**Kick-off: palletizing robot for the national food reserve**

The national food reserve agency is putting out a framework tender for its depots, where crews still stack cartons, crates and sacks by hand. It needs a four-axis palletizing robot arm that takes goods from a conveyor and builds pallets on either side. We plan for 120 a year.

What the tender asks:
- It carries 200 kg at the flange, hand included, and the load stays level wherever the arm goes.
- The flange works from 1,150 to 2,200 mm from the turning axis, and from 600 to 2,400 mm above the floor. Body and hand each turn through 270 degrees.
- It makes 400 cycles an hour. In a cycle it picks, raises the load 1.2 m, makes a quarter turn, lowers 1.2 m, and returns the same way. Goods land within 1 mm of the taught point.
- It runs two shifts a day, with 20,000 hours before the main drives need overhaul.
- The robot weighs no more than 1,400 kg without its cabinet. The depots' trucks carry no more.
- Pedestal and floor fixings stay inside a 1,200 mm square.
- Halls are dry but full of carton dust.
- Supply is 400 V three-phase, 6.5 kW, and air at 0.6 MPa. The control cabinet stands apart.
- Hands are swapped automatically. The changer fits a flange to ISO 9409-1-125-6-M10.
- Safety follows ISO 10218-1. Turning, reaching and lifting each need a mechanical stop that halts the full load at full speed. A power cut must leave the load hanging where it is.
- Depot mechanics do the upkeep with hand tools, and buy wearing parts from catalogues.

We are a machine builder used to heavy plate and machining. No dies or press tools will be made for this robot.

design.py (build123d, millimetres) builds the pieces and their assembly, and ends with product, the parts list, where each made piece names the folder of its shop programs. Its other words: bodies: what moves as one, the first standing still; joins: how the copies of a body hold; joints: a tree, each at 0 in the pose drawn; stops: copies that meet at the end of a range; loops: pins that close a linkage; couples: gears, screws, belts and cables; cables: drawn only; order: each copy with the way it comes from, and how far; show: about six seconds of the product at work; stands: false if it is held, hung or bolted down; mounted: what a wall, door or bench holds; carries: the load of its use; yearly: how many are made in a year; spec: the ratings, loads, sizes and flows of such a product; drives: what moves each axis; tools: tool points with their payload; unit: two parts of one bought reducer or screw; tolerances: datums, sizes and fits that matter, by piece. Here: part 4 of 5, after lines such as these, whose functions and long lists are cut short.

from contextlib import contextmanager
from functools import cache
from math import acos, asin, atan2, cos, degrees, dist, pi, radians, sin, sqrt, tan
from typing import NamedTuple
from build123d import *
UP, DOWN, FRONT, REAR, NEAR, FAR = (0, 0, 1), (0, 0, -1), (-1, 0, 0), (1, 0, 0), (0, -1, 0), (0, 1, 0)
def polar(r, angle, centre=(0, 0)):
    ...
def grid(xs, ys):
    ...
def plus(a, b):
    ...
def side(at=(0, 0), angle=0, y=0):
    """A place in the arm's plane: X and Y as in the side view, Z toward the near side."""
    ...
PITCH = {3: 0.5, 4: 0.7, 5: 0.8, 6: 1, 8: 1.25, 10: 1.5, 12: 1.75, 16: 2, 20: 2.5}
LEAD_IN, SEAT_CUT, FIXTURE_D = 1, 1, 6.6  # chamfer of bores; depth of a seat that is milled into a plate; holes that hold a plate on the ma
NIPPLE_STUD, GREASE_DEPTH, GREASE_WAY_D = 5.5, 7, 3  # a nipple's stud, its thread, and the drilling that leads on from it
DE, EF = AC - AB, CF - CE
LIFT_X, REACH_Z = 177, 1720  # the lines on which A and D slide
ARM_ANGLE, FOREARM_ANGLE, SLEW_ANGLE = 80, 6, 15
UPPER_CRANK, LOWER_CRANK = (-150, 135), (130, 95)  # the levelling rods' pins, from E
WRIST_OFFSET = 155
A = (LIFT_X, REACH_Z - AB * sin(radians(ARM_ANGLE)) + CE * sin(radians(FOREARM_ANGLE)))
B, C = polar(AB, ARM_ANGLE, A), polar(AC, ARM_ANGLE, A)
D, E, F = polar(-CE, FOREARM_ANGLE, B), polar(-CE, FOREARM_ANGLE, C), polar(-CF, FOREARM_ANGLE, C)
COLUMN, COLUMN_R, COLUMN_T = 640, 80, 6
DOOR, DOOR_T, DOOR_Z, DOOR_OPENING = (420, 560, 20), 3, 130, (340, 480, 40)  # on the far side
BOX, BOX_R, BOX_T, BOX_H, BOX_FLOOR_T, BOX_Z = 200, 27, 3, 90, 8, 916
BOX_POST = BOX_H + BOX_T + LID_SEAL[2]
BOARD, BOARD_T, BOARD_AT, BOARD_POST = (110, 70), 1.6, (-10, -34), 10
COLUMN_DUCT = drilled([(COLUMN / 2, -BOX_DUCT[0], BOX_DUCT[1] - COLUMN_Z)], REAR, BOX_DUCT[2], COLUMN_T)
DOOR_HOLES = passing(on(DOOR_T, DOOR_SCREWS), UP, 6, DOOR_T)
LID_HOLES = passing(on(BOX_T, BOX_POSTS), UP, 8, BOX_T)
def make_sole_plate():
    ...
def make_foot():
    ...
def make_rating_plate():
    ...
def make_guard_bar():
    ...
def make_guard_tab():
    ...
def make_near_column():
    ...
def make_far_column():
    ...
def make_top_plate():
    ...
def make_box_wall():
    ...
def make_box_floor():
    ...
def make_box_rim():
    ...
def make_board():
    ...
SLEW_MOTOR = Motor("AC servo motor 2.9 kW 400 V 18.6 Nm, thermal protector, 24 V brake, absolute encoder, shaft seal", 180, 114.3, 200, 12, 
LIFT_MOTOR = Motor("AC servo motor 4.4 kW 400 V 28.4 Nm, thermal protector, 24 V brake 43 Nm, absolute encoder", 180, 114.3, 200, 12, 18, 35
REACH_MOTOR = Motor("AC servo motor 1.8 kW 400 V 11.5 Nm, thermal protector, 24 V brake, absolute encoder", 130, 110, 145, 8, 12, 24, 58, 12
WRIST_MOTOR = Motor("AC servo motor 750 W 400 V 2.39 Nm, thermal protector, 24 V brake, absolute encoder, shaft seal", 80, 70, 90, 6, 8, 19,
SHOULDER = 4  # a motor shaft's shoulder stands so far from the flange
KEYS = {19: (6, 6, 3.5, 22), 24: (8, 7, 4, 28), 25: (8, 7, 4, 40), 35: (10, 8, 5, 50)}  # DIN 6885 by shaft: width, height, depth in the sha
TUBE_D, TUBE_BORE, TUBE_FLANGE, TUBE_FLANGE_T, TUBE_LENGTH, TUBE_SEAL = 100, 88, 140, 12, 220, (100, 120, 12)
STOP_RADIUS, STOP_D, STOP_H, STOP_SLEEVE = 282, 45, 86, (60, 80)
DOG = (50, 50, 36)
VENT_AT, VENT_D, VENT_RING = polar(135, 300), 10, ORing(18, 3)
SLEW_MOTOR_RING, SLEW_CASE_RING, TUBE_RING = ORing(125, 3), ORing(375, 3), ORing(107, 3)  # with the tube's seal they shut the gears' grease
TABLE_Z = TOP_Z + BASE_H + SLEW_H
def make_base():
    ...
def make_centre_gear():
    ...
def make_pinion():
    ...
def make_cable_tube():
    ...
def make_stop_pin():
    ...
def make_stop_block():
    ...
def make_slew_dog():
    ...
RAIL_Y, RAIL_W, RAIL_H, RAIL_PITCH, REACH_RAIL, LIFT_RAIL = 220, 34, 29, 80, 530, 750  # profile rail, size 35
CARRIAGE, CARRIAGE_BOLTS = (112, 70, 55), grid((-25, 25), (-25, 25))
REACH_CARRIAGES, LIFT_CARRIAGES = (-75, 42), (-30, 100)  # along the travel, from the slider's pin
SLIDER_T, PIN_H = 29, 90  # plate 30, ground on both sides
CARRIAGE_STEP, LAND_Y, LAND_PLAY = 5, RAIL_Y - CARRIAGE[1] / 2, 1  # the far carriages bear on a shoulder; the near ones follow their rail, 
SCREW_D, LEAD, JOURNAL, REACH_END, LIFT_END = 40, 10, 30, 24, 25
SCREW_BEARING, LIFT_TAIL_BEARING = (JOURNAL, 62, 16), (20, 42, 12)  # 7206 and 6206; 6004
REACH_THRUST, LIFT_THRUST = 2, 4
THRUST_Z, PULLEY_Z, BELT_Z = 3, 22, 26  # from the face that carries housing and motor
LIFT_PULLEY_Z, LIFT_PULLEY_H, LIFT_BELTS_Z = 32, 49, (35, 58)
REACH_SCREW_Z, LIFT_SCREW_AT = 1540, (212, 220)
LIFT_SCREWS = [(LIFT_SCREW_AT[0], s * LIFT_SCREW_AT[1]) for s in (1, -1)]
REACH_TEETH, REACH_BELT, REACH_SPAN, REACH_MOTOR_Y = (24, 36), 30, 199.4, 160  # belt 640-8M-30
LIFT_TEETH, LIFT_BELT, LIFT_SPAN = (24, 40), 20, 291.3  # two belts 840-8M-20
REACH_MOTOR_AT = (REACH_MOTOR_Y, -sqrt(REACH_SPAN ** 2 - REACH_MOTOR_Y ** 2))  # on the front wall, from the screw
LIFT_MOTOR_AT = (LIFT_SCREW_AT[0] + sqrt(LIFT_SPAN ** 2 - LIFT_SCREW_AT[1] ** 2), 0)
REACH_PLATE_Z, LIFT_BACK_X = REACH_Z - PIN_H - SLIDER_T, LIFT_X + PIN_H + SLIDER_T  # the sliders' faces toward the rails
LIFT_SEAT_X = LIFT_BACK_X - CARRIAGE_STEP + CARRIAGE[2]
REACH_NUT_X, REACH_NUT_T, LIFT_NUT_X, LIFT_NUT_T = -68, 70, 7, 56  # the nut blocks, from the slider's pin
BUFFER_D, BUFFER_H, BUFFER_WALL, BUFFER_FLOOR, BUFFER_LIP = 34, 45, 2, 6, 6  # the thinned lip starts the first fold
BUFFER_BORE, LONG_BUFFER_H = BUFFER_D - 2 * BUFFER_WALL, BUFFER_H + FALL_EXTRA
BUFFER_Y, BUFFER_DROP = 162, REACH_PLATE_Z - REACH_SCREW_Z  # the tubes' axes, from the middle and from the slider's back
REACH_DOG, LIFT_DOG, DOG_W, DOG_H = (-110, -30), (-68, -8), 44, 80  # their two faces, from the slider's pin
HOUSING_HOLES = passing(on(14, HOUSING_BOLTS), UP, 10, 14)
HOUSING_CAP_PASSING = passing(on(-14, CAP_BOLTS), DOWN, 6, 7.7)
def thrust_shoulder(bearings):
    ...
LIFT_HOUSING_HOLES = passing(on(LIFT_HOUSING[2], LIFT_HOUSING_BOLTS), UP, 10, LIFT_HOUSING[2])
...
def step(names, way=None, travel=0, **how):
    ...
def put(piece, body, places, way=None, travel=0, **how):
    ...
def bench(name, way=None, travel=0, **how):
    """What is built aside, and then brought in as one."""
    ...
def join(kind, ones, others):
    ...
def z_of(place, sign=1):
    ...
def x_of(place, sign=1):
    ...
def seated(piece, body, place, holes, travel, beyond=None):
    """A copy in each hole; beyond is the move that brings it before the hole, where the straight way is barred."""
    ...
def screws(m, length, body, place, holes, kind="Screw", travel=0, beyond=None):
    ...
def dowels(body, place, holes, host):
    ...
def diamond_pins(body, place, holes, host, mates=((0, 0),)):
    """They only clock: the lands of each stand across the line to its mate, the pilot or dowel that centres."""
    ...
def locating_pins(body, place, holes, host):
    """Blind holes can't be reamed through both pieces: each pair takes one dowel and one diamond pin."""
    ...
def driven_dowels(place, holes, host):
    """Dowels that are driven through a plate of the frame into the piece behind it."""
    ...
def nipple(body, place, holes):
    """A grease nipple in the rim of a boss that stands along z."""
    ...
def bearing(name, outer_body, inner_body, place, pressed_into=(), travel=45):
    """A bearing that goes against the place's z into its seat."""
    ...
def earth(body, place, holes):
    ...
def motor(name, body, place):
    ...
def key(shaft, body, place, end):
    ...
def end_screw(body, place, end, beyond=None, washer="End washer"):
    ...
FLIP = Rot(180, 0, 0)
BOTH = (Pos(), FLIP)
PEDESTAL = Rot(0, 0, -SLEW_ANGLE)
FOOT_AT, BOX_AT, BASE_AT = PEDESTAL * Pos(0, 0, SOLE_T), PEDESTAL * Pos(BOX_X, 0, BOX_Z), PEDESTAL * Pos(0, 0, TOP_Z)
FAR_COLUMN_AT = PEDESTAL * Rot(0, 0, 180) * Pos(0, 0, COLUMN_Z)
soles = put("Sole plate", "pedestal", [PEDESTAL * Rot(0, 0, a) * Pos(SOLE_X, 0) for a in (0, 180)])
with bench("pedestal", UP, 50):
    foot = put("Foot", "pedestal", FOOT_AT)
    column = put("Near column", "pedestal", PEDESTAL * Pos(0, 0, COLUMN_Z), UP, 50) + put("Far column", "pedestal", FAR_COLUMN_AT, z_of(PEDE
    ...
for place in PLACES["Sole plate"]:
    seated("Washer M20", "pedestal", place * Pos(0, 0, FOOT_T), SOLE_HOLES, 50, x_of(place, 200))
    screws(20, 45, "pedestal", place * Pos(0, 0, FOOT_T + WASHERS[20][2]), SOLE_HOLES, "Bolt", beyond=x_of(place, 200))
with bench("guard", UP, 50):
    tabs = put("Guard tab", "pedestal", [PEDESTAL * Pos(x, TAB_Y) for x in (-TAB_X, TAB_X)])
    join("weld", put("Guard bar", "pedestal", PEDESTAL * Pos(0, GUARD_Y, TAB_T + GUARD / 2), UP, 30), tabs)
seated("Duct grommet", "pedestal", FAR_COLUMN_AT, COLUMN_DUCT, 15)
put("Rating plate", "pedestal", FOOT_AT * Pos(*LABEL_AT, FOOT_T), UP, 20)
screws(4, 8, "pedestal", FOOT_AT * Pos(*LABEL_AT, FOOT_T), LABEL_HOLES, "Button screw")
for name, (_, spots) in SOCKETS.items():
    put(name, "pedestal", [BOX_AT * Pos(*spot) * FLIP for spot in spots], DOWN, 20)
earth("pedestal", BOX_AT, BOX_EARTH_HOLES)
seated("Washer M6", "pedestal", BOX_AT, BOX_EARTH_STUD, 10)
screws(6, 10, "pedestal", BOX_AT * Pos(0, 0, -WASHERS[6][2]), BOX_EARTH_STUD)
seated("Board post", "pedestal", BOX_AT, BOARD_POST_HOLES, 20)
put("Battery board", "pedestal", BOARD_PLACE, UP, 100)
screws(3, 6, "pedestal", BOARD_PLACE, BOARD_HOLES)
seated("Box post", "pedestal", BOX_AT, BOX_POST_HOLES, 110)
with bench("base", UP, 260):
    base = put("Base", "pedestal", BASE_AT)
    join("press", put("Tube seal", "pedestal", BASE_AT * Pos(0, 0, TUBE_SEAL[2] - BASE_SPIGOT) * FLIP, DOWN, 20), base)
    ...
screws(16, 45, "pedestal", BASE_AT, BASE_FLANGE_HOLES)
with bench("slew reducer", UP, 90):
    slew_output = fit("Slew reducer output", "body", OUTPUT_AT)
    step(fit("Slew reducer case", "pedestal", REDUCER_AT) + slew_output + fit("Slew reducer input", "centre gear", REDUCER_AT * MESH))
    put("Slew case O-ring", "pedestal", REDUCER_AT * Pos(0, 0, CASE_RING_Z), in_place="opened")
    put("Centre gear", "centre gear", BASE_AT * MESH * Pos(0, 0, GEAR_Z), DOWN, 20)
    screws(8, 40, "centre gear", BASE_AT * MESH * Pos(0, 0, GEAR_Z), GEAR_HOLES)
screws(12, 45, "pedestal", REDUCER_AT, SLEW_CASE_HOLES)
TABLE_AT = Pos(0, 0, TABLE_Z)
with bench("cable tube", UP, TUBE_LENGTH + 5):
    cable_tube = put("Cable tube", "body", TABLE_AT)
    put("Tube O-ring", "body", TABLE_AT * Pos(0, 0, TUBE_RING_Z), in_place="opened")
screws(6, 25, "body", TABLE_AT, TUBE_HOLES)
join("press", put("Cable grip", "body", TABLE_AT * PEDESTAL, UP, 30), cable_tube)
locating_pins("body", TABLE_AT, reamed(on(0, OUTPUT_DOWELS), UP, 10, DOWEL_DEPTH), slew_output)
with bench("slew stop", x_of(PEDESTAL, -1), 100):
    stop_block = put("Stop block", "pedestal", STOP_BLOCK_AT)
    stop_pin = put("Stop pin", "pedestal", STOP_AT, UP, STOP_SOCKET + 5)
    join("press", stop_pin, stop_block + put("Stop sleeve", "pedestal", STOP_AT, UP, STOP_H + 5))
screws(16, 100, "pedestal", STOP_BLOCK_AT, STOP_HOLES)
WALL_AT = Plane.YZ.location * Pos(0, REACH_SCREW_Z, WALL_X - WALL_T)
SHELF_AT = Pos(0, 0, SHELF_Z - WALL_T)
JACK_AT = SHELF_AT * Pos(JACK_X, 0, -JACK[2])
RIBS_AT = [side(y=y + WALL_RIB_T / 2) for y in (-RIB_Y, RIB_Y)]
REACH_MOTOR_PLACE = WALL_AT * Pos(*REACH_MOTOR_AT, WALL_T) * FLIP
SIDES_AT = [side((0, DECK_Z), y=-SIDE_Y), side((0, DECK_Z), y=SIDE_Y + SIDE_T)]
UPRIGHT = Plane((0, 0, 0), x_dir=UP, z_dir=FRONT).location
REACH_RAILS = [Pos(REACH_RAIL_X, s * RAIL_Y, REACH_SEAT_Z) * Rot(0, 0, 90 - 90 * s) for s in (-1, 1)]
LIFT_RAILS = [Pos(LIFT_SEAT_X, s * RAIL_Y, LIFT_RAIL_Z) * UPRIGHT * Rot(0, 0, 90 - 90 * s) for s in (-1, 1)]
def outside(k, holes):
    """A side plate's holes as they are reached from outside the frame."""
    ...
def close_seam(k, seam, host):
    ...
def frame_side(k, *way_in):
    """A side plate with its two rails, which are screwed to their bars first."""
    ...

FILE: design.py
def belt_motor(name, spec, place, **way_in):
    body = name.lower() + " rotor"
    with bench(name.lower() + " motor", **way_in):
        motor(name, "body", place)
        key(spec.shaft, body, place, spec.stub)
        put(name + " motor pulley", body, place, z_of(place), spec.stub)
        end_screw(body, place, spec.stub)


def buffers(place, holes, piece="Buffer"):
    names = seated(piece, "body", place, holes, 10)
    for seat in holes.seats():
        put("Screw M8x16", "body", place * seat * Pos(0, 0, BUFFER_FLOOR), z_of(place * seat), LONG_BUFFER_H + 15)
    return names


def buffer_blocks(length, rails):
    """A block with its buffer on each of a slider's bars, once the slider is on its rails."""
    names = []
    for k, (rail, s) in enumerate(zip(rails, (-1, 1))):
        place, pins = rail * Pos(s * BLOCK_STATIONS[length], BAR_INSIDE, -BAR_T / 2), BUFFER_BLOCK_HOLES[1]
        with bench(f"buffer block {len(PLACES.get('Buffer block', [])) + 1}", (FAR, NEAR)[k], DOWEL_DEPTH + 3):
            dowels("body", place, pins, put("Buffer block", "body", place))
            names += buffers(place, BUFFER_SEATS[k], "Long buffer" if length == LIFT_RAIL else "Buffer")
        screws(16, 110, "body", SIDES_AT[k], outside(k, SIDE_BLOCK_HOLES[length]))
    return names


def cable_holder(piece, body, place, holes, travel=25):
    put(piece, body, place, z_of(place), travel)
    screws(4, 10, body, place, holes, travel=travel)


put("Vent O-ring", "body", TABLE_AT * VENT_SEAT * Pos(0, 0, -VENT_RING.depth / 2), UP, 10)
with bench("frame", UP, 40):
    with bench("turntable"):
        across = put("Turntable", "body", TABLE_AT)
        join("weld", put("Slew dog", "body", Pos(STOP_RADIUS, 0, TABLE_Z - SEAT_CUT - DOG[2]), DOWN, 20), across)  # fillet 10, all round
    frame_side(0, NEAR, 20)
    with bench("front wall", FRONT, 260):
        across += put("Front wall", "body", WALL_AT)
        belt_motor("Reach", REACH_MOTOR, REACH_MOTOR_PLACE, way=REAR, travel=80)
        screws(8, 45, "body", REACH_MOTOR_PLACE, REACH_MOTOR.holes(), travel=260)
        put("Washer M8", "body", [REACH_MOTOR_PLACE * Pos(*p, WALL_T) for p in REACH_MOTOR.bolts()], FRONT, 22)
        put("Nut M8", "body", [REACH_MOTOR_PLACE * Pos(*p, WALL_T + WASHERS[8][2]) for p in REACH_MOTOR.bolts()], FRONT, 20)
        reach_buffers = buffers(WALL_AT, WALL_BUFFER_HOLES)
    with bench("shelf", REAR, 300):
        across += put("Shelf", "body", SHELF_AT)
        put("Jack block", "body", JACK_AT, DOWN, 10)
        screws(8, 30, "body", JACK_AT, JACK_HOLES)
        lift_buffers = buffers(SHELF_AT, SHELF_BUFFER_HOLES)
    across += put("Cross bar", "body", Pos(CROSS_BAR_X, 0, CROSS_BAR_Z), FAR, 20)
    for seam, host in zip(FRAME_SEAMS, across):
        close_seam(0, seam, [host])
    frame_side(1, FAR, 20)
    for seam, host in zip(FRAME_SEAMS, across):
        close_seam(1, seam, [host])
    put("Wall rib", "body", RIBS_AT, UP, 340)
    screws(10, 30, "body", TABLE_AT, TABLE_RIB_HOLES)
    screws(10, 40, "body", WALL_AT, WALL_RIB_HOLES)
    driven_dowels(TABLE_AT, TABLE_RIB_DOWELS, across[:1])
BY_CROSS_BAR = [p for p in TABLE_HOLES.at if abs(p[0] - CROSS_BAR_X) < (CROSS_BAR_W + HEADS[16][0]) / 2]  # these two are brought past its edge first
screws(16, 50, "body", TABLE_AT, TABLE_HOLES._replace(at=BY_CROSS_BAR), beyond=(-20, 0, 0))
screws(16, 50, "body", TABLE_AT, TABLE_HOLES._replace(at=[p for p in TABLE_HOLES.at if p not in BY_CROSS_BAR]))
earth("body", TABLE_AT, TABLE_EARTH_HOLE)
for k in (0, 1):  # the slider's lock screws, parked; they are moved for each job, so they are only tightened, without threadlocker
    screws(20, 45, "body", SIDES_AT[k], outside(k, SIDE_PARKING_HOLES), "Bolt")
seated("Relief valve", "body", TABLE_AT, TABLE_VENT, 15)
CHAIN_BRACKET_AT = Pos(0, 0, CHAIN_BRACKET_Z)
FIXED_END_AT, BODY_COUPLING_AT = [Plane((CHAIN_X, CHAIN_Y, z), x_dir=UP, z_dir=REAR).location for z in (CHAIN_FIXED_Z, COUPLING_Z)]
with bench("chain bracket", NEAR, 20):
    put("Chain bracket", "body", CHAIN_BRACKET_AT)
    cable_holder("Chain end", "body", FIXED_END_AT, CHAIN_END_HOLES)
    cable_holder("Cable coupling", "body", BODY_COUPLING_AT, COUPLING_HOLES)
screws(6, 16, "body", CHAIN_BRACKET_AT, CHAIN_BRACKET_HOLES)
REACH_AT = Pos(D[0], 0, REACH_PLATE_Z)
LIFT_AT = Pos(LIFT_BACK_X, 0, A[1]) * UPRIGHT

# Screw drives: z of a screw's place points to its nut, z of a motor's place along its shaft.
REACH_SCREW_PLACE = WALL_AT * Pos(0, 0, WALL_T)
LIFT_SCREW_PLACES = {name: SHELF_AT * Pos(*spot, WALL_T) for name, spot in zip(("far lift screw", "near lift screw"), LIFT_SCREWS)}
LIFT_MOTOR_PLACE = SHELF_AT * Pos(*LIFT_MOTOR_AT, WALL_T) * FLIP
REACH_STUB, LIFT_STUB = REACH_MOTOR.stub, LIFT_PULLEY_Z + LIFT_PULLEY_H - 1
REACH_TAIL, LIFT_TAIL = REACH_TAIL_X - WALL_X, LIFT_TAIL_Z - SHELF_Z


def thrust_bearings(body, place, count):
    for k in range(count, 0, -1):
        bearing("Thrust bearing", "body", body, place * Pos(0, 0, thrust_shoulder(k)) * FLIP, travel=thrust_shoulder(k) + 15)


belt_motor("Lift", LIFT_MOTOR, LIFT_MOTOR_PLACE, way=UP, travel=400)
put("Nut plate", "body", SHELF_AT * Pos(*LIFT_MOTOR_AT, -NUT_PLATE_T), DOWN, 100)
screws(12, 50, "body", LIFT_MOTOR_PLACE, LIFT_MOTOR.holes(), travel=300)
SWITCHES = [Plane((x, s * SIDE_Y, z), z_dir=(0, -s, 0)).location for s, (x, z) in zip((1, 1, -1, -1), SWITCHES_AT)]
for k, place in enumerate(SWITCHES):
    with bench(f"switch {k + 1}", z_of(place, -1), 25):
        put("Home switch", "body", place)
        put("Switch nut", "body", place * Pos(0, 0, -SIDE_T) * FLIP, z_of(place), 25)
    put("Switch nut", "body", place, z_of(place), 10)
for name, place in LIFT_SCREW_PLACES.items():
    put("Housing ring", "body", place * Pos(0, 0, -RING_SEAT), UP, 15)
    with bench(name + " housing", UP, 60):
        put("Lift housing", "body", place)
        thrust_bearings(name, place, LIFT_THRUST)
    screws(10, 90, "body", place, LIFT_HOUSING_HOLES)
REACH_NUT_PLACE = Plane.YZ.location * Pos(0, REACH_SCREW_Z, D[0] + REACH_NUT_X)
with bench("reach screw", path=[[65, 0, 0], [0, 0, 200]]):
    step(fit("Reach screw", "reach screw", REACH_SCREW_PLACE) + fit("Reach nut", "reach slider", REACH_NUT_PLACE * FLIP))
    nipple("reach slider", REACH_NUT_PLACE * FLIP, NUT_GREASE)
    put("Reach nut block", "reach slider", REACH_NUT_PLACE, REAR, 180)
    screws(8, 30, "reach slider", REACH_NUT_PLACE * FLIP, NUT_HOLES)
    with bench("reach housing", FRONT, 110):
        put("Reach housing", "body", REACH_SCREW_PLACE)
        thrust_bearings("reach screw", REACH_SCREW_PLACE, REACH_THRUST)
    # The locknut's slots stand clear of the housing: it is tightened before the cap goes over it.
    put("Locknut", "reach screw", REACH_SCREW_PLACE * Pos(0, 0, THRUST_Z - LOCKNUT_T), FRONT, 70)
    put("Housing cap", "body", REACH_SCREW_PLACE, FRONT, 70)
    screws(6, 20, "body", REACH_SCREW_PLACE, HOUSING_CAP_PASSING)
    key(REACH_END, "reach screw", REACH_SCREW_PLACE, -REACH_STUB)
screws(10, 30, "body", REACH_SCREW_PLACE, HOUSING_HOLES, travel=70, beyond=(0, 0, 300))
put("Reach screw pulley", "reach screw", REACH_SCREW_PLACE * FLIP, FRONT, 85)
end_screw("reach screw", REACH_SCREW_PLACE * FLIP, REACH_STUB)
# Both pulleys stand free on the front wall: the belt is opened over them, and the motor is then pushed back in its slots.
put("Reach belt", "body", REACH_SCREW_PLACE * Rot(0, 0, heading((0, 0), REACH_MOTOR_AT)) * FLIP * Pos(0, 0, BELT_Z), in_place="opened")
REACH_TAIL_AT = Plane.YZ.location * Pos(0, REACH_SCREW_Z, REACH_TAIL_X)
put("Reach tail block", "body", REACH_TAIL_AT, REAR, 45)
screws(12, 45, "body", REACH_TAIL_AT, REACH_TAIL_HOLES)
bearing("Tail bearing", "body", "reach screw", REACH_TAIL_AT)
end_screw("reach screw", REACH_TAIL_AT, SCREW_BEARING[2] - 1)


# Sliders, pivots and arms
def pivot_bearing(body, pin_body, place, half, host, vents=True):
    """Seen from the nipple, the seal beyond the bearing has its lip outward, and lets air and old grease out."""
    bearing("Pivot bearing", body, pin_body, place * Pos(0, 0, half - SEAT_DEPTH), host)
    seat = Pos(0, 0, half) * FLIP if vents else Pos(0, 0, half - PIVOT_SEAL[2])
    join("press", put("Pivot seal", body, place * seat, z_of(place), 15), host)


def pivot_pin(body, place, fork, cups=("Pivot cup", "Pivot cup")):
    put("Pivot pin", body, place, NEAR, 230)
    for turn in BOTH:
        put("Pivot shim", body, place * turn * Pos(0, 0, PIN_END), z_of(place * turn), 25)
    for turn, cup in zip(BOTH, cups):
        put("Cup shim", body, place * turn * Pos(0, 0, BOSS_Y), z_of(place * turn), 10)
        join("press", put(cup, body, place * turn, z_of(place * turn), 65), fork)
        if cup == "Pivot cup":
            put("Screw M16x40", body, place * turn * Pos(0, 0, CUP_SEAT_Y), z_of(place * turn), 58)


def pivot_blocks(body, place, plate_name):
    dowels(body, place, SLIDER_BLOCK_HOLES[1], plate_name)
    blocks = []
    for turn in (0, 180):
        seat = place * Rot(0, 0, turn) * side((0, SLIDER_T + PIN_H), y=BLOCK_T - HUB_Y)
        blocks.append(put("Pivot block", body, seat, z_of(place), 20))
        screws(12, 45, body, seat, BLOCK_HOLES)
        join("press", put("Block seal", body, seat, z_of(seat), 40), blocks[-1])  # its lip points outward: the block vents here
        nipple(body, seat, BLOCK_GREASE)
    return blocks


def carriages(body, place, stations, travel):
    """Their grease nipples look inward, at the slider's ends."""
    for x, y in grid(stations, (-RAIL_Y, RAIL_Y)):
        seat = place * Pos(x, y, CARRIAGE_STEP - CARRIAGE[2]) * Rot(0, 0, 180 * (y < 0))
        put("Carriage" if x * y > 0 else "Left carriage", body, seat, REAR, travel(seat))


def dogs(piece, body, place, faces, holes, plate_name):
    locating_pins(body, place, holes[1], plate_name)
    names = put(piece, body, [place * Pos(sum(faces) / 2, y) for y in (-BUFFER_Y, BUFFER_Y)], z_of(place, -1), 20)
    screws(16, 35, body, place, holes[0])
    return names


carriages("reach slider", REACH_AT, REACH_CARRIAGES, lambda seat: round(REACH_RAIL_X + (REACH_RAIL + CARRIAGE[0]) / 2 - seat.position.X + 20))
POST_AT = side((D[0], REACH_Z - PIN_H), y=-POST_Y)
LOWER_FOOT, LOWER_HEAD, UPPER_HEAD, UPPER_FOOT = plus(D, LOWER_CRANK), plus(E, LOWER_CRANK), plus(E, UPPER_CRANK), plus(F, UPPER_CRANK)
with bench("reach plate", UP, 150):
    reach_plate = put("Reach plate", "reach slider", REACH_AT)
    reach_dogs = dogs("Reach dog", "reach slider", REACH_AT, REACH_DOG, REACH_DOG_HOLES, reach_plate)
    locating_pins("reach slider", REACH_AT, REACH_PLATE_NUT_HOLES[1], reach_plate)
    reach_blocks = pivot_blocks("reach slider", REACH_AT, reach_plate)
    screws(16, 35, "reach slider", REACH_AT, REACH_PLATE_BACK_HOLES)
    put("Rod post", "reach slider", POST_AT, UP, 20)
    screws(12, 50, "reach slider", REACH_AT, REACH_PLATE_POST_HOLES)
    put("Rod pin", "reach slider", side(LOWER_FOOT, y=-POST_Y) * FLIP, FAR, 65)
screws(8, 25, "reach slider", REACH_AT, REACH_CARRIAGE_HOLES)
screws(12, 35, "reach slider", REACH_AT, REACH_PLATE_NUT_HOLES[0])
reach_buffers += buffer_blocks(REACH_RAIL, REACH_RAILS)

LIFT_NUT_PLACES = [Pos(*spot, A[1] + LIFT_NUT_X) for spot in LIFT_SCREWS]
REAR_ARM_AT = side(A, ARM_ANGLE)
MOVING_END_AT, CLIPS_AT = LIFT_AT * Pos(CHAIN_MOVING_X, CHAIN_Y, SLIDER_T), [LIFT_AT * Pos(*spot, SLIDER_T) * Rot(0, 0, -90) for spot in LIFT_CLIPS]
with bench("lift slider", UP, 720):
    lift_plate = put("Lift plate", "lift slider", LIFT_AT)
    lift_dogs = dogs("Lift dog", "lift slider", LIFT_AT, LIFT_DOG, LIFT_DOG_HOLES, lift_plate)
    cable_holder("Chain end", "lift slider", MOVING_END_AT, CHAIN_END_HOLES)
    for place in CLIPS_AT:
        cable_holder("Cable clip", "lift slider", place, CLIP_HOLE)
    lift_blocks = pivot_blocks("lift slider", LIFT_AT, lift_plate)
    screws(16, 50, "lift slider", LIFT_AT, LIFT_PLATE_BACK_HOLES)
    put("Foot spacer", "rear arm", side(A) * Pos(0, 0, SEAT_DEPTH - HUB_Y), NEAR, 120)
    for turn, block in zip(BOTH, lift_blocks):
        pivot_bearing("lift slider", "rear arm", side(A) * turn, HUB_Y, block, vents=False)
    with bench("rear arm", x_of(REAR_ARM_AT), 200):
        rear_arm = put("Rear arm", "rear arm", REAR_ARM_AT)
        seated("Arm gland", "rear arm", REAR_ARM_AT, OUTLET_HOLE, 20)
        cable_holder("Cable coupling", "rear arm", REAR_ARM_AT * ARM_COUPLING_SEAT, COUPLING_HOLES, 130)
        with bench("short link", FRONT, 160):
            link = put("Short link", "short link", side(D, FOREARM_ANGLE))
            for holes in LINK_GREASE:
                nipple("short link", side(D, FOREARM_ANGLE), holes)
            for turn in BOTH:
                pivot_bearing("short link", "front arm", side(D) * turn, LINK_Y, link)
                pivot_bearing("short link", "rear arm", side(B) * turn, LINK_Y, link)
                put("Long spacer", "rear arm", side(B) * turn * Pos(0, 0, LINK_BEARING_Y), z_of(side(B) * turn), 20)
        pivot_pin("rear arm", side(B), rear_arm)
    pivot_pin("rear arm", side(A), rear_arm)
    locating_pins("lift slider", LIFT_AT, LIFT_PLATE_NUT_HOLES[1], lift_plate)
    put("Lift nut block", "lift slider", LIFT_NUT_PLACES, FRONT, 20)
    screws(10, 25, "lift slider", LIFT_AT, LIFT_PLATE_NUT_HOLES[0], travel=45)
    carriages("lift slider", LIFT_AT, LIFT_CARRIAGES, lambda seat: 20)
    screws(8, 25, "lift slider", LIFT_AT, LIFT_CARRIAGE_HOLES)
lift_buffers += buffer_blocks(LIFT_RAIL, LIFT_RAILS)
# Each lift pulley comes up from below with its belt, which slips over the motor's plain pulley; the near one is turned over, so that its belt runs lower.
# The second belt is laid on the tooth that levels the slider.
for k, (name, place) in enumerate(LIFT_SCREW_PLACES.items()):
    nut, belt_way = LIFT_NUT_PLACES[k] * Pos(0, 0, LIFT_NUT_T), Rot(0, 0, heading(LIFT_SCREWS[k], LIFT_MOTOR_AT))
    step(fit("Lift screw", name, place) + fit("Lift nut", "lift slider", nut), UP, 880)
    screws(8, 30, "lift slider", nut, NUT_HOLES)
    nipple("lift slider", nut, NUT_GREASE)
    put("Locknut spacer", name, place * Pos(0, 0, THRUST_Z - LOCKNUT_SPACER), DOWN, 110)
    put("Locknut", name, place * Pos(0, 0, THRUST_Z - LOCKNUT_SPACER - LOCKNUT_T), DOWN, 100)
    key(LIFT_END, name, place, -LIFT_STUB)
    with bench(name + " pulley", DOWN, 100):
        put("Lift screw pulley", name, place * Pos(0, 0, -LIFT_PULLEY_Z - k * LIFT_PULLEY_H) * BOTH[1 - k])
        put("Lift belt", "body", place * belt_way * FLIP * Pos(0, 0, LIFT_BELTS_Z[k]), in_place="opened")
    end_screw(name, place * FLIP, LIFT_STUB)
    tail = Pos(*LIFT_SCREWS[k], LIFT_TAIL_Z)
    put("Lift tail block", "body", tail * Pos(0, 0, k * TAIL_T) * BOTH[k], UP, 60)
    screws(12, 35, "body", SIDES_AT[1 - k], outside(1 - k, SIDE_TAIL_HOLES))
    bearing("Lift tail bearing", "body", name, tail)
    end_screw(name, tail, LIFT_TAIL_BEARING[2] - 1, washer="Tail washer")
put("Screw M8x30", "body", Plane((LIFT_MOTOR_AT[0] - NUT_PLATE / 2 - 30, 0, SHELF_Z - WALL_T - JACK[2] / 2), z_dir=FRONT).location, FRONT, 35)  # the jack screw
HATCH_AT = SHELF_AT * Pos(0, 0, -HATCH_POST - HATCH_T)
seated("Hatch post", "body", SHELF_AT, SHELF_POST_HOLES, 15)
put("Hatch", "body", HATCH_AT, DOWN, 40)
screws(8, 16, "body", HATCH_AT, HATCH_HOLES, "Button screw")
TIE_AT = Plane.YZ.location * Pos(0, LIFT_RAIL_Z, LIFT_SEAT_X + BAR_T)
tie = put("Tie plate", "body", TIE_AT, REAR, 130)
screws(12, 35, "body", TIE_AT, TIE_HOLES)
driven_dowels(TIE_AT, TIE_DOWEL_HOLES, tie)
seated("Back post", "body", TIE_AT, TIE_POST_HOLES, 20)

for turn, block in zip(BOTH, reach_blocks):
    put("Short spacer", "front arm", side(D) * turn * Pos(0, 0, LINK_BEARING_Y), z_of(side(D) * turn), 55)
    pivot_bearing("reach slider", "front arm", side(D) * turn, HUB_Y, block, vents=False)
front_arm = put("Front arm", "front arm", side(D, ARM_ANGLE), x_of(side(D, ARM_ANGLE)), 200)

pivot_pin("front arm", side(D), front_arm)

FOREARM_AT = side(F, FOREARM_ANGLE)
FOREARM_SIDES = [FOREARM_AT * Pos(0, 0, z) for z in (-FOREARM_Y, FOREARM_Y - FOREARM_T)]
with bench("forearm", UP, 250):
    walls = put("Forearm side", "forearm", FOREARM_SIDES[0])
    straps = put("Bottom strap", "forearm", FOREARM_AT, NEAR, 20) + put("Top strap", "forearm", FOREARM_AT, UP, 20)
    walls += put("Forearm side", "forearm", FOREARM_SIDES[1], NEAR, 20)
    hubs = put("Forearm hub", "forearm", [FOREARM_AT * Pos(x, 0) * Rot(0, 0, turn) for x, turn in zip(FOREARM_PINS, HUB_TURNS)], NEAR, 145)
    join("weld", walls, straps + hubs)
    join("weld", straps[:1], straps[1:])
    for place in PLACES["Forearm hub"]:
        nipple("forearm", place, HUB_GREASE)
    for hub, pin, body in zip(hubs, (F, E, C), ("wrist", "front arm", "rear arm")):
        for turn in BOTH:
            pivot_bearing("forearm", body, side(pin) * turn, HUB_Y, [hub])
    INLETS = [FOREARM_AT * Pos(*FOREARM_INLET) * turn * Pos(0, 0, FOREARM_Y) for turn in BOTH]
    for piece, place in zip(("Arm gland", "Wide gland"), INLETS):
        put(piece, "forearm", place, z_of(place), 15)
    OUTLETS = [FOREARM_AT * Plane(p, x_dir=(*polar(1, TOP_RUN[2]), 0), z_dir=TOP_STRAP_HOLES.out).location for p in TOP_STRAP_HOLES.at]
    put("Hose elbow", "forearm", OUTLETS, z_of(OUTLETS[0]), 15)
pivot_pin("rear arm", side(C), rear_arm)
pivot_pin("front arm", side(E), front_arm, ("Elbow trunnion", "Pivot cup"))


# Levelling linkage
def rod(name, place, centres, ball_bodies, clamps, way=None, travel=0, **how):
    body = name.lower()
    with bench(body, way, travel, **how):
        tube = put(name, body, place * Plane.YZ.offset(PLUG_X + PLUG_COLLAR).location)
        ends = (place, place * Pos(centres, 0) * Rot(0, 0, 180))
        for end, plug in zip(ends, (" plug", " left plug")):
            join("weld", put(name + plug, body, end * Plane.YZ.offset(PLUG_X).location, x_of(end, -1), 45), tube)
        for piece, clamp in clamps:
            join("clamp", put(piece, body, clamp, x_of(place), centres), tube)
        for end, ball_body, kind in zip(ends, ball_bodies, ("Rod", "Left rod")):
            with bench(f"{body} end on the {ball_body}", x_of(end, -1), 35):
                step(fit(kind + " end", body, end) + fit(kind + " end ball", ball_body, end))
                put(kind + " locknut", body, end * Plane.YZ.offset(ROD_NUT_X).location, x_of(end), 45)


def rod_nut(body, pin, grip=ROD_PIN_GRIP):
    # A thin nut, as the forearm passes close by; it only clamps the ball, and the pin bears the load in shear.
    put("Rod pin nut", body, pin * Pos(0, 0, -grip) * FLIP, z_of(pin, -1), 14)


UPPER_ROD_AT, LOWER_ROD_AT = side(UPPER_FOOT, FOREARM_ANGLE, -UPPER_ROD_Y), side(LOWER_FOOT, ARM_ANGLE, -LOWER_ROD_Y)
UPPER_CLAMPS = [UPPER_ROD_AT * Pos(x, 0) * Rot(0, 90, 0) for x in (440, 860, 1110)]
LOWER_CLAMP, LOWER_CLAMP_SKEW = LOWER_ROD_AT * Plane.YZ.offset(900).location, -20
TRIANGLE_AT, WRIST_AT = side(E), side(F)
SADDLE_PLACE = TRIANGLE_AT * Pos(*SADDLE_AT, TRIANGLE_Y[1])
CAP_AT = TRIANGLE_AT * Pos(0, 0, TRIANGLE_HUB_Y[1])
with bench("triangle", NEAR, 120):
    triangle = put("Triangle", "triangle", TRIANGLE_AT)
    bearing("Triangle bearing", "triangle", "front arm", TRIANGLE_AT * Pos(0, 0, TRIANGLE_BEARING_Y[0] + TRIANGLE_BEARING[2]) * FLIP, triangle)
    join("press", put("Triangle seal", "triangle", TRIANGLE_AT * Pos(0, 0, TRIANGLE_HUB_Y[0] + TRIANGLE_SEAL[2]) * FLIP, FAR, 15), triangle)
    bearing("Triangle bearing", "triangle", "front arm", TRIANGLE_AT * Pos(0, 0, TRIANGLE_BEARING_Y[1]), triangle)
    put("Rod pin", "triangle", side(LOWER_HEAD, y=-POST_Y) * FLIP, FAR, 65)
    pin = side(UPPER_HEAD, y=-UPPER_BOSS_Y - ROD_END_W)
    rod("Upper rod", UPPER_ROD_AT, EF, ("wrist", "triangle"), [("Conduit clamp", place) for place in UPPER_CLAMPS], FAR, 30)
    put("Rod pin", "triangle", pin, NEAR, 85)
    rod_nut("triangle", pin)
put("Trunnion shim", "front arm", TRIANGLE_AT * Pos(0, 0, TRUNNION_Y - SHIM_T), NEAR, 15)
put("Thrust washer", "front arm", TRIANGLE_AT * Pos(0, 0, TRUNNION_Y), NEAR, 15)
put("Screw M16x110", "front arm", TRIANGLE_AT * Pos(0, 0, TRUNNION_Y + THRUST_WASHER_T), NEAR, 115)
put("Triangle cap", "triangle", CAP_AT, NEAR, 30)
screws(4, 16, "triangle", CAP_AT, TRIANGLE_CAP_HOLES)
# The lower rod comes from the front, between the side plate and the head of the elbow's screw.
rod("Lower rod", LOWER_ROD_AT, DE, ("reach slider", "triangle"), [("Skew conduit clamp", LOWER_CLAMP)], path=[[0, -55, 0], [-300, 0, 0]])
rod_nut("reach slider", side(LOWER_FOOT, y=-POST_Y) * FLIP)
rod_nut("triangle", side(LOWER_HEAD, y=-POST_Y) * FLIP)
put("Conduit saddle", "triangle", SADDLE_PLACE, NEAR, 20)
screws(6, 20, "triangle", SADDLE_PLACE, SADDLE_FOOT_HOLES)

# Wrist
ROLL_AT = Pos(F[0] - WRIST_OFFSET, 0, F[1])
WRIST_MOTOR_PLACE = ROLL_AT * Pos(0, 0, WRIST_PAD_Y) * FLIP * Rot(0, 0, 180)
WRIST_REDUCER_AT = ROLL_AT * Pos(0, 0, WRIST_UNDER)
FLANGE_AT = WRIST_REDUCER_AT * Pos(0, 0, -WRIST_REDUCER_H - FLANGE_T)
VALVES_AT = WRIST_AT * VALVE_SEAT
WRIST_PIN = side(UPPER_FOOT, y=-WRIST_EYE_Y - SLEEVE_FLANGE[1])
with bench("wrist", FRONT, 200):
    wrist_housing = put("Wrist housing", "wrist", WRIST_AT)
    join("press", put("Rod sleeve", "wrist", side(UPPER_FOOT, y=-WRIST_EYE_Y), NEAR, 45), wrist_housing)
    for holes in WRIST_GREASE_HOLES:
        seated("Grease nipple", "wrist", WRIST_AT, holes, 15)
    put("Wrist motor O-ring", "wrist", WRIST_AT * WRIST_MOTOR_SEAT * Pos(0, 0, -WRIST_MOTOR_RING.depth / 2), UP, 10)
    with bench("wrist motor", UP, 120):
        motor("Wrist", "wrist", WRIST_MOTOR_PLACE)
        key(WRIST_MOTOR.shaft, "wrist rotor", WRIST_MOTOR_PLACE, WRIST_MOTOR.stub)
        put("Wrist reducer input", "wrist rotor", WRIST_MOTOR_PLACE, DOWN, 40)
        screws(6, 25, "wrist rotor", WRIST_MOTOR_PLACE, INPUT_GEAR_HOLE, travel=80)
    screws(6, 20, "wrist", WRIST_MOTOR_PLACE, WRIST_MOTOR.holes())
    with bench("wrist reducer", DOWN, 45):
        wrist_output = fit("Wrist reducer output", "flange", WRIST_REDUCER_AT)
        step(fit("Wrist reducer case", "wrist", WRIST_REDUCER_AT) + wrist_output)
        put("Wrist case O-ring", "wrist", WRIST_REDUCER_AT * Pos(0, 0, WRIST_RING_Z), in_place="opened")
    screws(8, 65, "wrist", WRIST_REDUCER_AT, WRIST_CASE_HOLES)
    diamond_pins("flange", WRIST_REDUCER_AT, WRIST_OUTPUT_DOWEL, wrist_output)
    flange = put("Tool flange", "flange", FLANGE_AT, DOWN, 20)
    screws(10, 35, "flange", FLANGE_AT, FLANGE_HOLES)
    diamond_pins("flange", FLANGE_AT, FLANGE_TOOL_HOLES[1], flange)
    step(fit("Tool changer", "flange", FLANGE_AT) + fit("Changer contacts", "flange", FLANGE_AT), DOWN, 20)
    screws(10, 35, "flange", FLANGE_AT, CHANGER_HOLES)
    put("Hose bracket", "wrist", WRIST_AT, UP, 30)
    put("Gland plate", "wrist", WRIST_AT, UP, 30)
    screws(8, 25, "wrist", WRIST_AT, GLAND_PLATE_HOLES)
    seated("Hose gland", "wrist", WRIST_AT, GLAND_PLATE_SEATS, 15)
    seated("Wide gland", "wrist", WRIST_AT, BRACKET_GLAND_HOLES, 15)
    step(fit("Valve island", "wrist", VALVES_AT) + fit("Valve coils", "wrist", VALVES_AT), z_of(VALVES_AT), 30)
    screws(5, 40, "wrist", VALVES_AT, VALVE_HOLES)
pivot_pin("wrist", WRIST_AT, wrist_housing)
put("Rod washer", "wrist", side(UPPER_FOOT, y=-UPPER_BOSS_Y), UP, 90)
put("Wrist rod pin", "wrist", WRIST_PIN, NEAR, 85)
rod_nut("wrist", WRIST_PIN, WRIST_PIN_GRIP)

# Covers
COVERS_AT = {1: side((0, TABLE_Z)), -1: side((0, TABLE_Z)) * Rot(0, 180, 0)}
COVER_POST, BACK_POST = COVER_Y - COVER_T - SIDE_Y - SIDE_T, BACK_X - LIFT_SEAT_X - BAR_T - TIE_T
for hand, name in ((1, "Near cover"), (-1, "Far cover")):
    place = COVERS_AT[hand]
    seated("Cover post", "body", place * Pos(0, 0, -COVER_T - COVER_POST), cover_holes(hand), 20)
    put(name, "body", place, z_of(place), 220)
    seated("Cover washer", "body", place, cover_holes(hand), 10)
    screws(8, 16, "body", place * Pos(0, 0, 2), cover_holes(hand), "Button screw")
seated("Nose post", "body", COVERS_AT[1] * Pos(PANEL_T + NOSE_POST, 0), NOSE_HOLES, 20)
put("Nose panel", "body", COVERS_AT[1], FRONT, 170)
screws(8, 16, "body", COVERS_AT[1], NOSE_HOLES, "Button screw")
BACK_AT = Pos(BACK_X, 0, BACK_Z)
with bench("rear panel", REAR, 60):
    put("Rear panel", "body", BACK_AT)
    put("Conduit gland", "body", [Plane((BACK_X + PANEL_T, y, z), x_dir=DOWN, z_dir=REAR).location for y, z in GLANDS], REAR, 20)
    put("Gland nut", "body", [BACK_AT * seat * Pos(0, 0, -PANEL_T) * FLIP for seat in GLAND_HOLES.seats()], FRONT, 20)
screws(8, 16, "body", BACK_AT, BACK_HOLES, "Button screw")
DOOR_AT = FAR_COLUMN_AT * Plane.XZ.offset(COLUMN / 2).location * Pos(0, DOOR_Z)
put("Door", "pedestal", DOOR_AT, z_of(DOOR_AT), 30)
screws(6, 10, "pedestal", DOOR_AT, DOOR_HOLES, "Button screw")
LID_AT = BOX_AT * Pos(0, 0, BOX_FLOOR_T + BOX_POST)
with bench("box lid", path=[[0, 0, 2], list(x_of(PEDESTAL, -210))]):
    lid = put("Box lid", "pedestal", LID_AT)
    join("glue", put("Lid seal", "pedestal", LID_AT * FLIP, DOWN, 10), lid)
screws(8, 16, "pedestal", LID_AT, LID_HOLES, "Button screw")

# ---------------------------------------------------------------- list of pieces

ORANGE, BLACK, BRIGHT, DARK = "#e8961a paint", "black paint", "zinc steel", "blackened steel"
S235, S355, C45, ALLOY, CASTING = "mild steel S235", "structural steel S355", "steel C45", "alloy steel 42CrMo4", "aluminium A356"  # the A356 castings are heat-treated to T6
MADE = {
    "Sole plate": (S235, "light grey paint"), "Foot": (S235, BLACK), "Near column": (S235, BLACK), "Far column": (S235, BLACK), "Top plate": (S235, BLACK),
    "Door": (S235, BLACK), "Box wall": (S235, BLACK), "Box floor": (S235, BLACK), "Box rim": (S235, BLACK), "Box lid": (S235, BLACK), "Battery board": ("FR4", "green"),
    "Guard bar": (S235, BRIGHT), "Guard tab": (S235, BRIGHT), "Rating plate": ("stainless steel 304", "stainless steel"),
    "Base": ("cast iron", BLACK), "Pinion": (ALLOY, "steel"), "Centre gear": (ALLOY, "steel"), "Cable tube": (C45, DARK), "Stop pin": (S355, DARK), "Stop block": (S355, BLACK),
    "Turntable": (S355, ORANGE), "Slew dog": (S355, ORANGE), "Side plate": (S355, ORANGE), "Front wall": (S355, ORANGE), "Shelf": (S355, ORANGE), "Cross bar": (S355, ORANGE),
    "Reach bar": (S355, ORANGE), "Lift bar": (S355, ORANGE), "Tie plate": (S355, ORANGE), "Hatch": (S235, ORANGE), "Nut plate": (S355, DARK), "Jack block": (S355, DARK),
    "Wall rib": (S355, ORANGE), "Reach dog": (S355, DARK), "Lift dog": (S355, DARK), "Buffer block": (S355, DARK), "Buffer": ("aluminium 6063-T6", "aluminium"),
    "Long buffer": ("aluminium 6063-T6", "aluminium"),
    "Locknut spacer": (C45, DARK), "Chain bracket": (S235, BRIGHT),
    "Reach housing": (C45, ORANGE), "Lift housing": (C45, ORANGE), "Housing ring": (C45, DARK), "Housing cap": (C45, DARK), "Reach tail block": (S355, ORANGE), "Lift tail block": (S355, ORANGE),
    "Reach plate": (S355, ORANGE), "Lift plate": (S355, ORANGE), "Pivot block": (S355, ORANGE), "Reach nut block": (S355, DARK), "Lift nut block": (S355, DARK), "Rod post": (S355, ORANGE),
    "Pivot pin": (ALLOY, "steel"), "Pivot cup": (ALLOY, ORANGE), "Elbow trunnion": (ALLOY, DARK), "Short spacer": (C45, DARK), "Long spacer": (C45, DARK), "Foot spacer": (C45, DARK),
    "Thrust washer": (C45, DARK), "Rod sleeve": (C45, ORANGE),
    "Front arm": (CASTING, ORANGE), "Rear arm": (CASTING, ORANGE), "Short link": (S355, ORANGE),
    "Forearm side": (S355, BLACK), "Top strap": (S355, BLACK), "Bottom strap": (S355, BLACK), "Forearm hub": (S355, BLACK),
    "Triangle": ("ductile iron", ORANGE), "Triangle cap": (C45, ORANGE), "Lower rod": (S355, ORANGE), "Upper rod": (S355, BLACK),
    "Lower rod plug": (S355, ORANGE), "Upper rod plug": (S355, BLACK), "Rod pin": (ALLOY, DARK), "Wrist rod pin": (ALLOY, DARK),
    "Wrist housing": (CASTING, ORANGE), "Tool flange": ("aluminium 7075-T6", ORANGE), "Hose bracket": (S355, BRIGHT), "Gland plate": (S235, BLACK),
    "Near cover": ("ABS", "#e8961a plastic"), "Far cover": ("ABS", "#e8961a plastic"), "Nose panel": ("steel DC01", ORANGE), "Rear panel": ("steel DC01", ORANGE),
    "Lower rod left plug": (S355, ORANGE), "Upper rod left plug": (S355, BLACK),
}


def male(d, pitch, z0, z1):
    return {"male": True, "d": d, "pitch": pitch, "from": [0, 0, z0], "to": [0, 0, z1]}


def female(d, pitch, z0, z1):
    return {**male(d, pitch, z0, z1), "male": False}


def left_hand(*threads):
    return [{**thread, "left": True} for thread in threads]


def threads(*tables):
    return [thread for holes in tables for thread in holes.threads()]


def unit(name, finish="steel", material="steel", **more):
    return {"bought": name, "finish": finish, "material": material, **more}


def post(m, length, stud):
    return unit(f"hexagon spacer M{m} x {length:g}, male and female", BRIGHT, threads=[male(m, PITCH[m], 0, -stud), *threads(post_hole(m, length))])


def motor_pieces(name, spec):
    grams = 1000 * spec.kg
    return {name + " motor": unit(spec.name, "black paint", grams=round(0.56 * grams)), name + " brake": unit(spec.name, "black paint", grams=round(0.2 * grams)),
            name + " encoder": unit(spec.name, "dark grey plastic", grams=round(0.02 * grams)),
            name + " rotor": unit(spec.name, grams=round(0.22 * grams), threads=threads(spec.end_hole()))}


def bearing_pieces(name, kind):
    return {name + " outer ring": unit(kind), name + " inner ring": unit(kind)}


SLEW_REDUCER, WRIST_REDUCER = "hollow cycloidal reducer 320C, 35.61 : 1, 3136 Nm, with main bearings", "cycloidal reducer 80E, 81 : 1, 784 Nm, with main bearings and input gear"
REACH_SET, LIFT_SET = [f"ball screw 40 x 10, DIN 69051, six circuits, 86 kN, nut with wipers inside both ends, screw ends machined for the {axis}" for axis in ("reach", "lift")]
GUIDE = "profile rail guide, size 35"
ROD_END, ISLAND = "spherical rod end 20, male M20 x 1.5", "valve island, 4 x 5/2, 24 V 4 W, with pressure switch and sensor terminals"
LEFT_ROD_END, ROD_END_THREAD = ROD_END + " left-hand", {**male(20, 1.5, 0, 0), "from": [28, 0, 0], "to": [78, 0, 0]}
CHANGER = ("tool changer, robot side, 300 kg, ISO 9409-1-125-6-M10, spring-locked and released by air, two air passages, "
           "switches for locked and tool present, contact module 24 V with tool-stand interlock")
SEALS = {"Pivot seal": PIVOT_SEAL, "Block seal": BLOCK_SEAL, "Triangle seal": TRIANGLE_SEAL, "Tube seal": TUBE_SEAL}
O_RINGS = {"Slew motor O-ring": SLEW_MOTOR_RING, "Slew case O-ring": SLEW_CASE_RING, "Tube O-ring": TUBE_RING, "Wrist motor O-ring": WRIST_MOTOR_RING, "Wrist case O-ring": WRIST_CASE_RING,
           "Vent O-ring": VENT_RING}
BOUGHT = {
    **motor_pieces("Slew", SLEW_MOTOR), **motor_pieces("Reach", REACH_MOTOR), **motor_pieces("Lift", LIFT_MOTOR), **motor_pieces("Wrist", WRIST_MOTOR),
    "Slew reducer case": unit(SLEW_REDUCER, DARK, grams=26000), "Slew reducer output": unit(SLEW_REDUCER, grams=47000, threads=threads(*SLEW_OUTPUT_HOLES)),
    "Slew reducer input": unit(SLEW_REDUCER, grams=6500, threads=threads(SLEW_INPUT_HOLES)),
    "Wrist reducer case": unit(WRIST_REDUCER, "chrome", grams=4800), "Wrist reducer output": unit(WRIST_REDUCER, grams=8000, threads=threads(WRIST_OUTPUT_HOLES)),
    "Wrist reducer input": unit(WRIST_REDUCER, grams=400),
    "Reach screw": unit(REACH_SET, "chrome", threads=[male(JOURNAL, 1.5, THRUST_Z, -PULLEY_Z), *threads(*screw_end_holes(REACH_TAIL, REACH_STUB, SCREW_BEARING))]),
    "Lift screw": unit(LIFT_SET, "chrome", threads=[male(JOURNAL, 1.5, THRUST_Z, -LIFT_PULLEY_Z), *threads(*screw_end_holes(LIFT_TAIL, LIFT_STUB, LIFT_TAIL_BEARING))]),
    "Reach nut": unit(REACH_SET, DARK, threads=threads(NUT_GREASE)), "Lift nut": unit(LIFT_SET, DARK, threads=threads(NUT_GREASE)),
    "Locknut": unit("precision locknut M30 x 1.5 with axial clamp screws", DARK, threads=[female(JOURNAL, 1.5, 0, LOCKNUT_T)]),
    "Reach rail": unit(GUIDE), "Lift rail": unit(GUIDE), **{name: unit(GUIDE, grams=1450, threads=threads(CARRIAGE_HOLES)) for name in ("Carriage", "Left carriage")},
    "Reach motor pulley": unit("HTD pulley 24-8M-30, bore 24 with keyway", DARK), "Reach screw pulley": unit("HTD pulley 36-8M-30, bore 24 with keyway", DARK),
    "Lift motor pulley": unit("HTD pulley 24-8M-50, plain, bore 35 with keyway", DARK), "Lift screw pulley": unit("HTD pulley 40-8M-20, flanged, bore 25 with keyway", DARK),
    "Reach belt": unit("toothed belt 640-8M-30", "black rubber", "rubber CR"), "Lift belt": unit("high-power toothed belt 840-8M-20, 1200 N", "black rubber", "rubber CR"),
    **{f"Key {w}x{h}x{length}": unit(f"parallel key DIN 6885 A {w} x {h} x {length}") for w, h, _, length in KEYS.values()},
    **bearing_pieces("Pivot bearing", "taper roller bearing 32009"), **bearing_pieces("Triangle bearing", "taper roller bearing 32007"),
    **bearing_pieces("Thrust bearing", "angular-contact ball bearing 7206-2RS"), **bearing_pieces("Tail bearing", "ball bearing 6206-2RS"),
    **bearing_pieces("Lift tail bearing", "ball bearing 6004-2RS"),
    **{name: unit("radial shaft seal {} x {} x {}".format(*size), "black rubber", "rubber NBR") for name, size in SEALS.items()},
    **{name: {"bought": f"ORING {ring.bore}x{ring.cord}", "material": "rubber NBR"} for name, ring in O_RINGS.items()},
    "Pivot shim": unit("shim ring DIN 988 35 x 45 x 1"), "Trunnion shim": unit("shim ring DIN 988 25 x 35 x 1"), "Cup shim": unit("shim ring DIN 988 65 x 85 x 0.5"),
    "Rod end": unit(ROD_END, BRIGHT, threads=[ROD_END_THREAD]), "Rod end ball": unit(ROD_END),
    "Left rod end": unit(LEFT_ROD_END, BRIGHT, threads=left_hand(ROD_END_THREAD)), "Left rod end ball": unit(LEFT_ROD_END),
    "Left rod locknut": unit("thin hexagon nut DIN 439, M20 x 1.5 left-hand", threads=left_hand(female(20, 1.5, 0, 10))),
    "Rod locknut": {"bought": "ISO4035 M20x1.5"}, "Rod pin nut": {"bought": "ISO4035 M16x1.5", "finish": DARK}, "Switch nut": unit("switch locknut M12 x 1", "brass", "brass", threads=[female(12, 1, 0, 4)]),
    "Nut M8": {"bought": "ISO4032 M8"}, **{f"Washer M{m}": {"bought": f"ISO7089 M{m}"} for m in WASHERS}, "Dowel": {"bought": "ISO2338 10x24"},
    "Diamond pin": unit("diamond locating pin 10 x 24, hardened and ground"),
    "Cover washer": unit("large washer ISO 7093, 8.4 x 24 x 2", ORANGE), "Seal washer": unit("large washer ISO 7093, 8.4 x 24 x 2", BRIGHT),
    "Rod washer": unit("hardened washer 20 x 50 x 2", DARK),
    "End washer": unit("shaft end washer 9 x 42 x 4", DARK), "Tail washer": unit("shaft end washer 9 x 26 x 4", DARK),
    "Stop sleeve": unit("polyurethane tube 43.5 x 60, 80 long", "black rubber", "TPU"), "Lid seal": unit("self-adhesive EPDM foam strip 10 x 3", "black rubber", "foam"),

    "Home switch": unit("inductive switch M12, short, 24 V PNP, normally closed, 4 mm", "brass", "brass", grams=25, threads=[male(12, 1, SWITCH_H, -SWITCH_THREAD)]),
    "Earth lug": unit("ring lug M6, 6 mm2, bent up", "zinc steel", "copper"), "Cable grip": unit("split cable entry insert 88, 11 cables", "black rubber", "rubber EPDM"),
    "Grease nipple": unit("grease nipple M8 x 1", BRIGHT, threads=[male(8, 1, 0, -NIPPLE_STUD)]),
    "Relief valve": unit("grease relief valve M10 x 1, 0.2 bar", "brass", "brass", threads=[male(VENT_D, 1, 0, -8)]),
    "Board post": post(3, BOARD_POST, 5), "Box post": post(8, BOX_POST, 8), "Hatch post": post(8, HATCH_POST, 12), "Cover post": post(8, COVER_POST, 10), "Nose post": post(8, NOSE_POST, 12), "Back post": post(8, BACK_POST, 10),
    "Power socket": unit("coded servo power socket M23, 8 poles, 630 V 30 A, thread M25", "aluminium", "aluminium", threads=[male(25, 1.5, 0, -10)]),
    "Lift socket": unit("coded servo power socket M40, 8 poles, 630 V 70 A, thread M36", "aluminium", "aluminium", threads=[male(36, 1.5, 0, -10)]),
    "Signal socket": unit("keyed signal socket, 37 poles, thread M32", "aluminium", "aluminium", threads=[male(32, 1.5, 0, -10)]),
    "Air inlet": unit("bulkhead push-in fitting M16, tube 10", "brass", "brass", threads=[male(16, 1.5, 0, -10)]),
    "Conduit gland": unit("elbow conduit gland M40, size 28", "black plastic", "PA6", threads=[male(40, 1.5, 0, -12)]),
    "Gland nut": unit("gland locknut M40", "black plastic", "PA6", threads=[female(40, 1.5, 0, 7)]),
    "Arm gland": unit("conduit gland M32 with cable grip, size 21", "aluminium", "aluminium", threads=[male(32, 1.5, 0, -GLAND_STUD)]),
    "Wide gland": unit("conduit gland M32 with cable grip, size 28", "black plastic", "PA6", threads=[male(32, 1.5, 0, -GLAND_STUD)]),
    "Hose gland": unit("conduit gland M25 with cable grip, size 21", "grey plastic", "PA6", threads=[male(25, 1.5, 0, -GLAND_STUD)]),
    "Hose elbow": unit("swivel elbow conduit gland M25 with cable grip, size 21", "grey plastic", "PA6", threads=[male(25, 1.5, 0, -GLAND_STUD)]),
    "Duct grommet": unit("grommet 72 x 80 x 6", "black rubber", "rubber EPDM"),
    "Chain end": unit("end bracket with strain relief, of an energy chain 26 x 22, R 50", "black plastic", "PA6"),
    "Cable coupling": unit("coded M12 coupling on a foot, 8 poles, shielded", "zinc steel", "zinc"), "Cable clip": unit("cable clip 7, for a screw M4", "black plastic", "PA6"),
    "Conduit clamp": unit("twin conduit clip for tube 35", "grey plastic", "PA6"), "Skew conduit clamp": unit("twin conduit clip for tube 35, swivelled", "grey plastic", "PA6"),
    "Conduit saddle": unit("twin conduit holder, size 28", "black plastic", "PA6"),
    "Valve island": unit(ISLAND, "white plastic", "aluminium", grams=700), "Valve coils": unit(ISLAND, "black plastic", "PA6", grams=200),
    "Tool changer": unit(CHANGER, "aluminium", "aluminium", grams=3300), "Changer contacts": unit(CHANGER, "black plastic", "PA6", grams=120),
}
STANDARDS = {"Screw": ("ISO4762", DARK), "Button screw": ("ISO7380", BRIGHT), "Bolt": ("ISO4017", BRIGHT)}
for name in PLACES:
    kind, _, size = name.rpartition(" ")
    if kind in STANDARDS:
        BOUGHT[name] = {"bought": f"{STANDARDS[kind][0]} {size}", "finish": STANDARDS[kind][1]}


def copies(name, piece):
    return [place * piece for place in PLACES[name]]


if __name__ == "__main__":
    assembly = Compound(children=[
        *copies("Sole plate", make_sole_plate()),  # Sole plate
        *copies("Foot", make_foot()),  # Foot
        *copies("Near column", make_near_column()),  # Near column
        *copies("Far column", make_far_column()),  # Far column
        *copies("Top plate", make_top_plate()),  # Top plate
        *copies("Box wall", make_box_wall()),  # Box wall
        *copies("Box floor", make_box_floor()),  # Box floor
        *copies("Box rim", make_box_rim()),  # Box rim
        *copies("Washer M20", make_ring(*WASHERS[20])),  # Washer M20
        *copies("Guard tab", make_guard_tab()),  # Guard tab
        *copies("Guard bar", make_guard_bar()),  # Guard bar
        *copies("Duct grommet", make_grommet(COLUMN_DUCT.d, COLUMN_T)),  # Duct grommet
        *copies("Rating plate", make_rating_plate()),  # Rating plate
        *copies("Power socket", make_fitting(25, 10, 0, 30)),  # Power socket
        *copies("Lift socket", make_fitting(36, 10, 0, 44)),  # Lift socket
        *copies("Signal socket", make_fitting(32, 10, 0, 36)),  # Signal socket
        *copies("Air inlet", make_fitting(16, 10, 10.5, 22)),  # Air inlet
        *copies("Earth lug", make_earth_lug()),  # Earth lug
        *copies("Washer M6", make_ring(*WASHERS[6])),  # Washer M6
        *copies("Board post", make_post(3, BOARD_POST, 5, 5.5)),  # Board post
        *copies("Battery board", make_board()),  # Battery board
        *copies("Box post", make_post(8, BOX_POST, 8, 13)),  # Box post
        *copies("Base", make_base()),  # Base
        *copies("Tube seal", make_seal(TUBE_SEAL)),  # Tube seal
        *copies("Seal washer", make_ring(*LARGE_WASHER)),  # Seal washer
        *copies("Grease nipple", make_fitting(8, NIPPLE_STUD, 0, 12)),  # Grease nipple
        *copies("Slew motor O-ring", make_o_ring(SLEW_MOTOR_RING)),  # Slew motor O-ring
        *copies("Slew motor", make_stator(SLEW_MOTOR)),  # Slew motor
        *copies("Slew brake", make_brake(SLEW_MOTOR)),  # Slew brake
        *copies("Slew encoder", make_encoder(SLEW_MOTOR)),  # Slew encoder
        *copies("Slew rotor", make_rotor(SLEW_MOTOR)),  # Slew rotor
        *copies("Key 10x8x50", make_key(35)),  # Key 10x8x50
        *copies("Pinion", make_pinion()),  # Pinion
        *copies("End washer", make_ring(9, 42, 4)),  # End washer
        *copies("Slew reducer output", make_slew_output()),  # Slew reducer output
        *copies("Slew reducer case", make_slew_case()),  # Slew reducer case
        *copies("Slew reducer input", make_slew_input()),  # Slew reducer input
        *copies("Slew case O-ring", make_o_ring(SLEW_CASE_RING)),  # Slew case O-ring
        *copies("Centre gear", make_centre_gear()),  # Centre gear
        *copies("Cable tube", make_cable_tube()),  # Cable tube
        *copies("Tube O-ring", make_o_ring(TUBE_RING)),  # Tube O-ring
        *copies("Cable grip", make_cable_grip()),  # Cable grip
        *copies("Dowel", make_dowel()),  # Dowel
        *copies("Diamond pin", make_diamond_pin()),  # Diamond pin
        *copies("Stop pin", make_stop_pin()),  # Stop pin
        *copies("Stop block", make_stop_block()),  # Stop block
        *copies("Stop sleeve", make_ring(STOP_D - 1.5, *STOP_SLEEVE)),  # Stop sleeve
        *copies("Long buffer", make_long_buffer()),  # Long buffer
        *copies("Buffer", make_buffer()),  # Buffer
        *copies("Buffer block", make_buffer_block()),  # Buffer block
        *copies("Reach dog", make_reach_dog()),  # Reach dog
        *copies("Lift dog", make_lift_dog()),  # Lift dog
        *copies("Vent O-ring", make_o_ring(VENT_RING)),  # Vent O-ring
        *copies("Relief valve", make_fitting(VENT_D, 8, 0, 20)),  # Relief valve
        *copies("Turntable", make_turntable()),  # Turntable
        *copies("Slew dog", make_slew_dog()),  # Slew dog
        *copies("Side plate", make_side_plate()),  # Side plate
        *copies("Reach bar", make_reach_bar()),  # Reach bar
        *copies("Lift bar", make_lift_bar()),  # Lift bar
        *copies("Cross bar", make_cross_bar()),  # Cross bar
        *copies("Shelf", make_shelf()),  # Shelf
        *copies("Jack block", make_jack_block()),  # Jack block
        *copies("Front wall", make_front_wall()),  # Front wall
        *copies("Wall rib", make_wall_rib()),  # Wall rib
        *copies("Chain bracket", make_chain_bracket()),  # Chain bracket
        *copies("Chain end", make_chain_end()),  # Chain end
        *copies("Cable coupling", make_coupling()),  # Cable coupling
        *copies("Cable clip", make_cable_clip()),  # Cable clip
        *copies("Reach rail", make_rail(REACH_RAIL)),  # Reach rail
        *copies("Lift rail", make_rail(LIFT_RAIL)),  # Lift rail
        *copies("Reach motor", make_stator(REACH_MOTOR)),  # Reach motor
        *copies("Reach brake", make_brake(REACH_MOTOR)),  # Reach brake
        *copies("Reach encoder", make_encoder(REACH_MOTOR)),  # Reach encoder
        *copies("Reach rotor", make_rotor(REACH_MOTOR)),  # Reach rotor
        *copies("Key 8x7x28", make_key(24)),  # Key 8x7x28
        *copies("Reach motor pulley", make_pulley(REACH_TEETH[0], REACH_MOTOR.shaft, SHOULDER, REACH_MOTOR.stub, REACH_BELT, True)),  # Reach motor pulley
        *copies("Washer M8", make_ring(*WASHERS[8])),  # Washer M8
        *copies("Nut M8", make_nut(8, FLATS[8], 6.8)),  # Nut M8
        *copies("Lift motor", make_stator(LIFT_MOTOR)),  # Lift motor
        *copies("Lift brake", make_brake(LIFT_MOTOR)),  # Lift brake
        *copies("Lift encoder", make_encoder(LIFT_MOTOR)),  # Lift encoder
        *copies("Lift rotor", make_rotor(LIFT_MOTOR)),  # Lift rotor
        *copies("Lift motor pulley", make_pulley(LIFT_TEETH[0], LIFT_MOTOR.shaft, SHOULDER, LIFT_MOTOR.stub, 2 * LIFT_BELT + 10, False)),  # Lift motor pulley
        *copies("Nut plate", make_nut_plate()),  # Nut plate
        *copies("Home switch", make_switch()),  # Home switch
        *copies("Switch nut", make_nut(12, 17, 4)),  # Switch nut
        *copies("Lift housing", make_lift_housing()),  # Lift housing
        *copies("Housing ring", make_housing_ring()),  # Housing ring
        *copies("Thrust bearing outer ring", make_outer_ring(SCREW_BEARING)),  # Thrust bearing outer ring
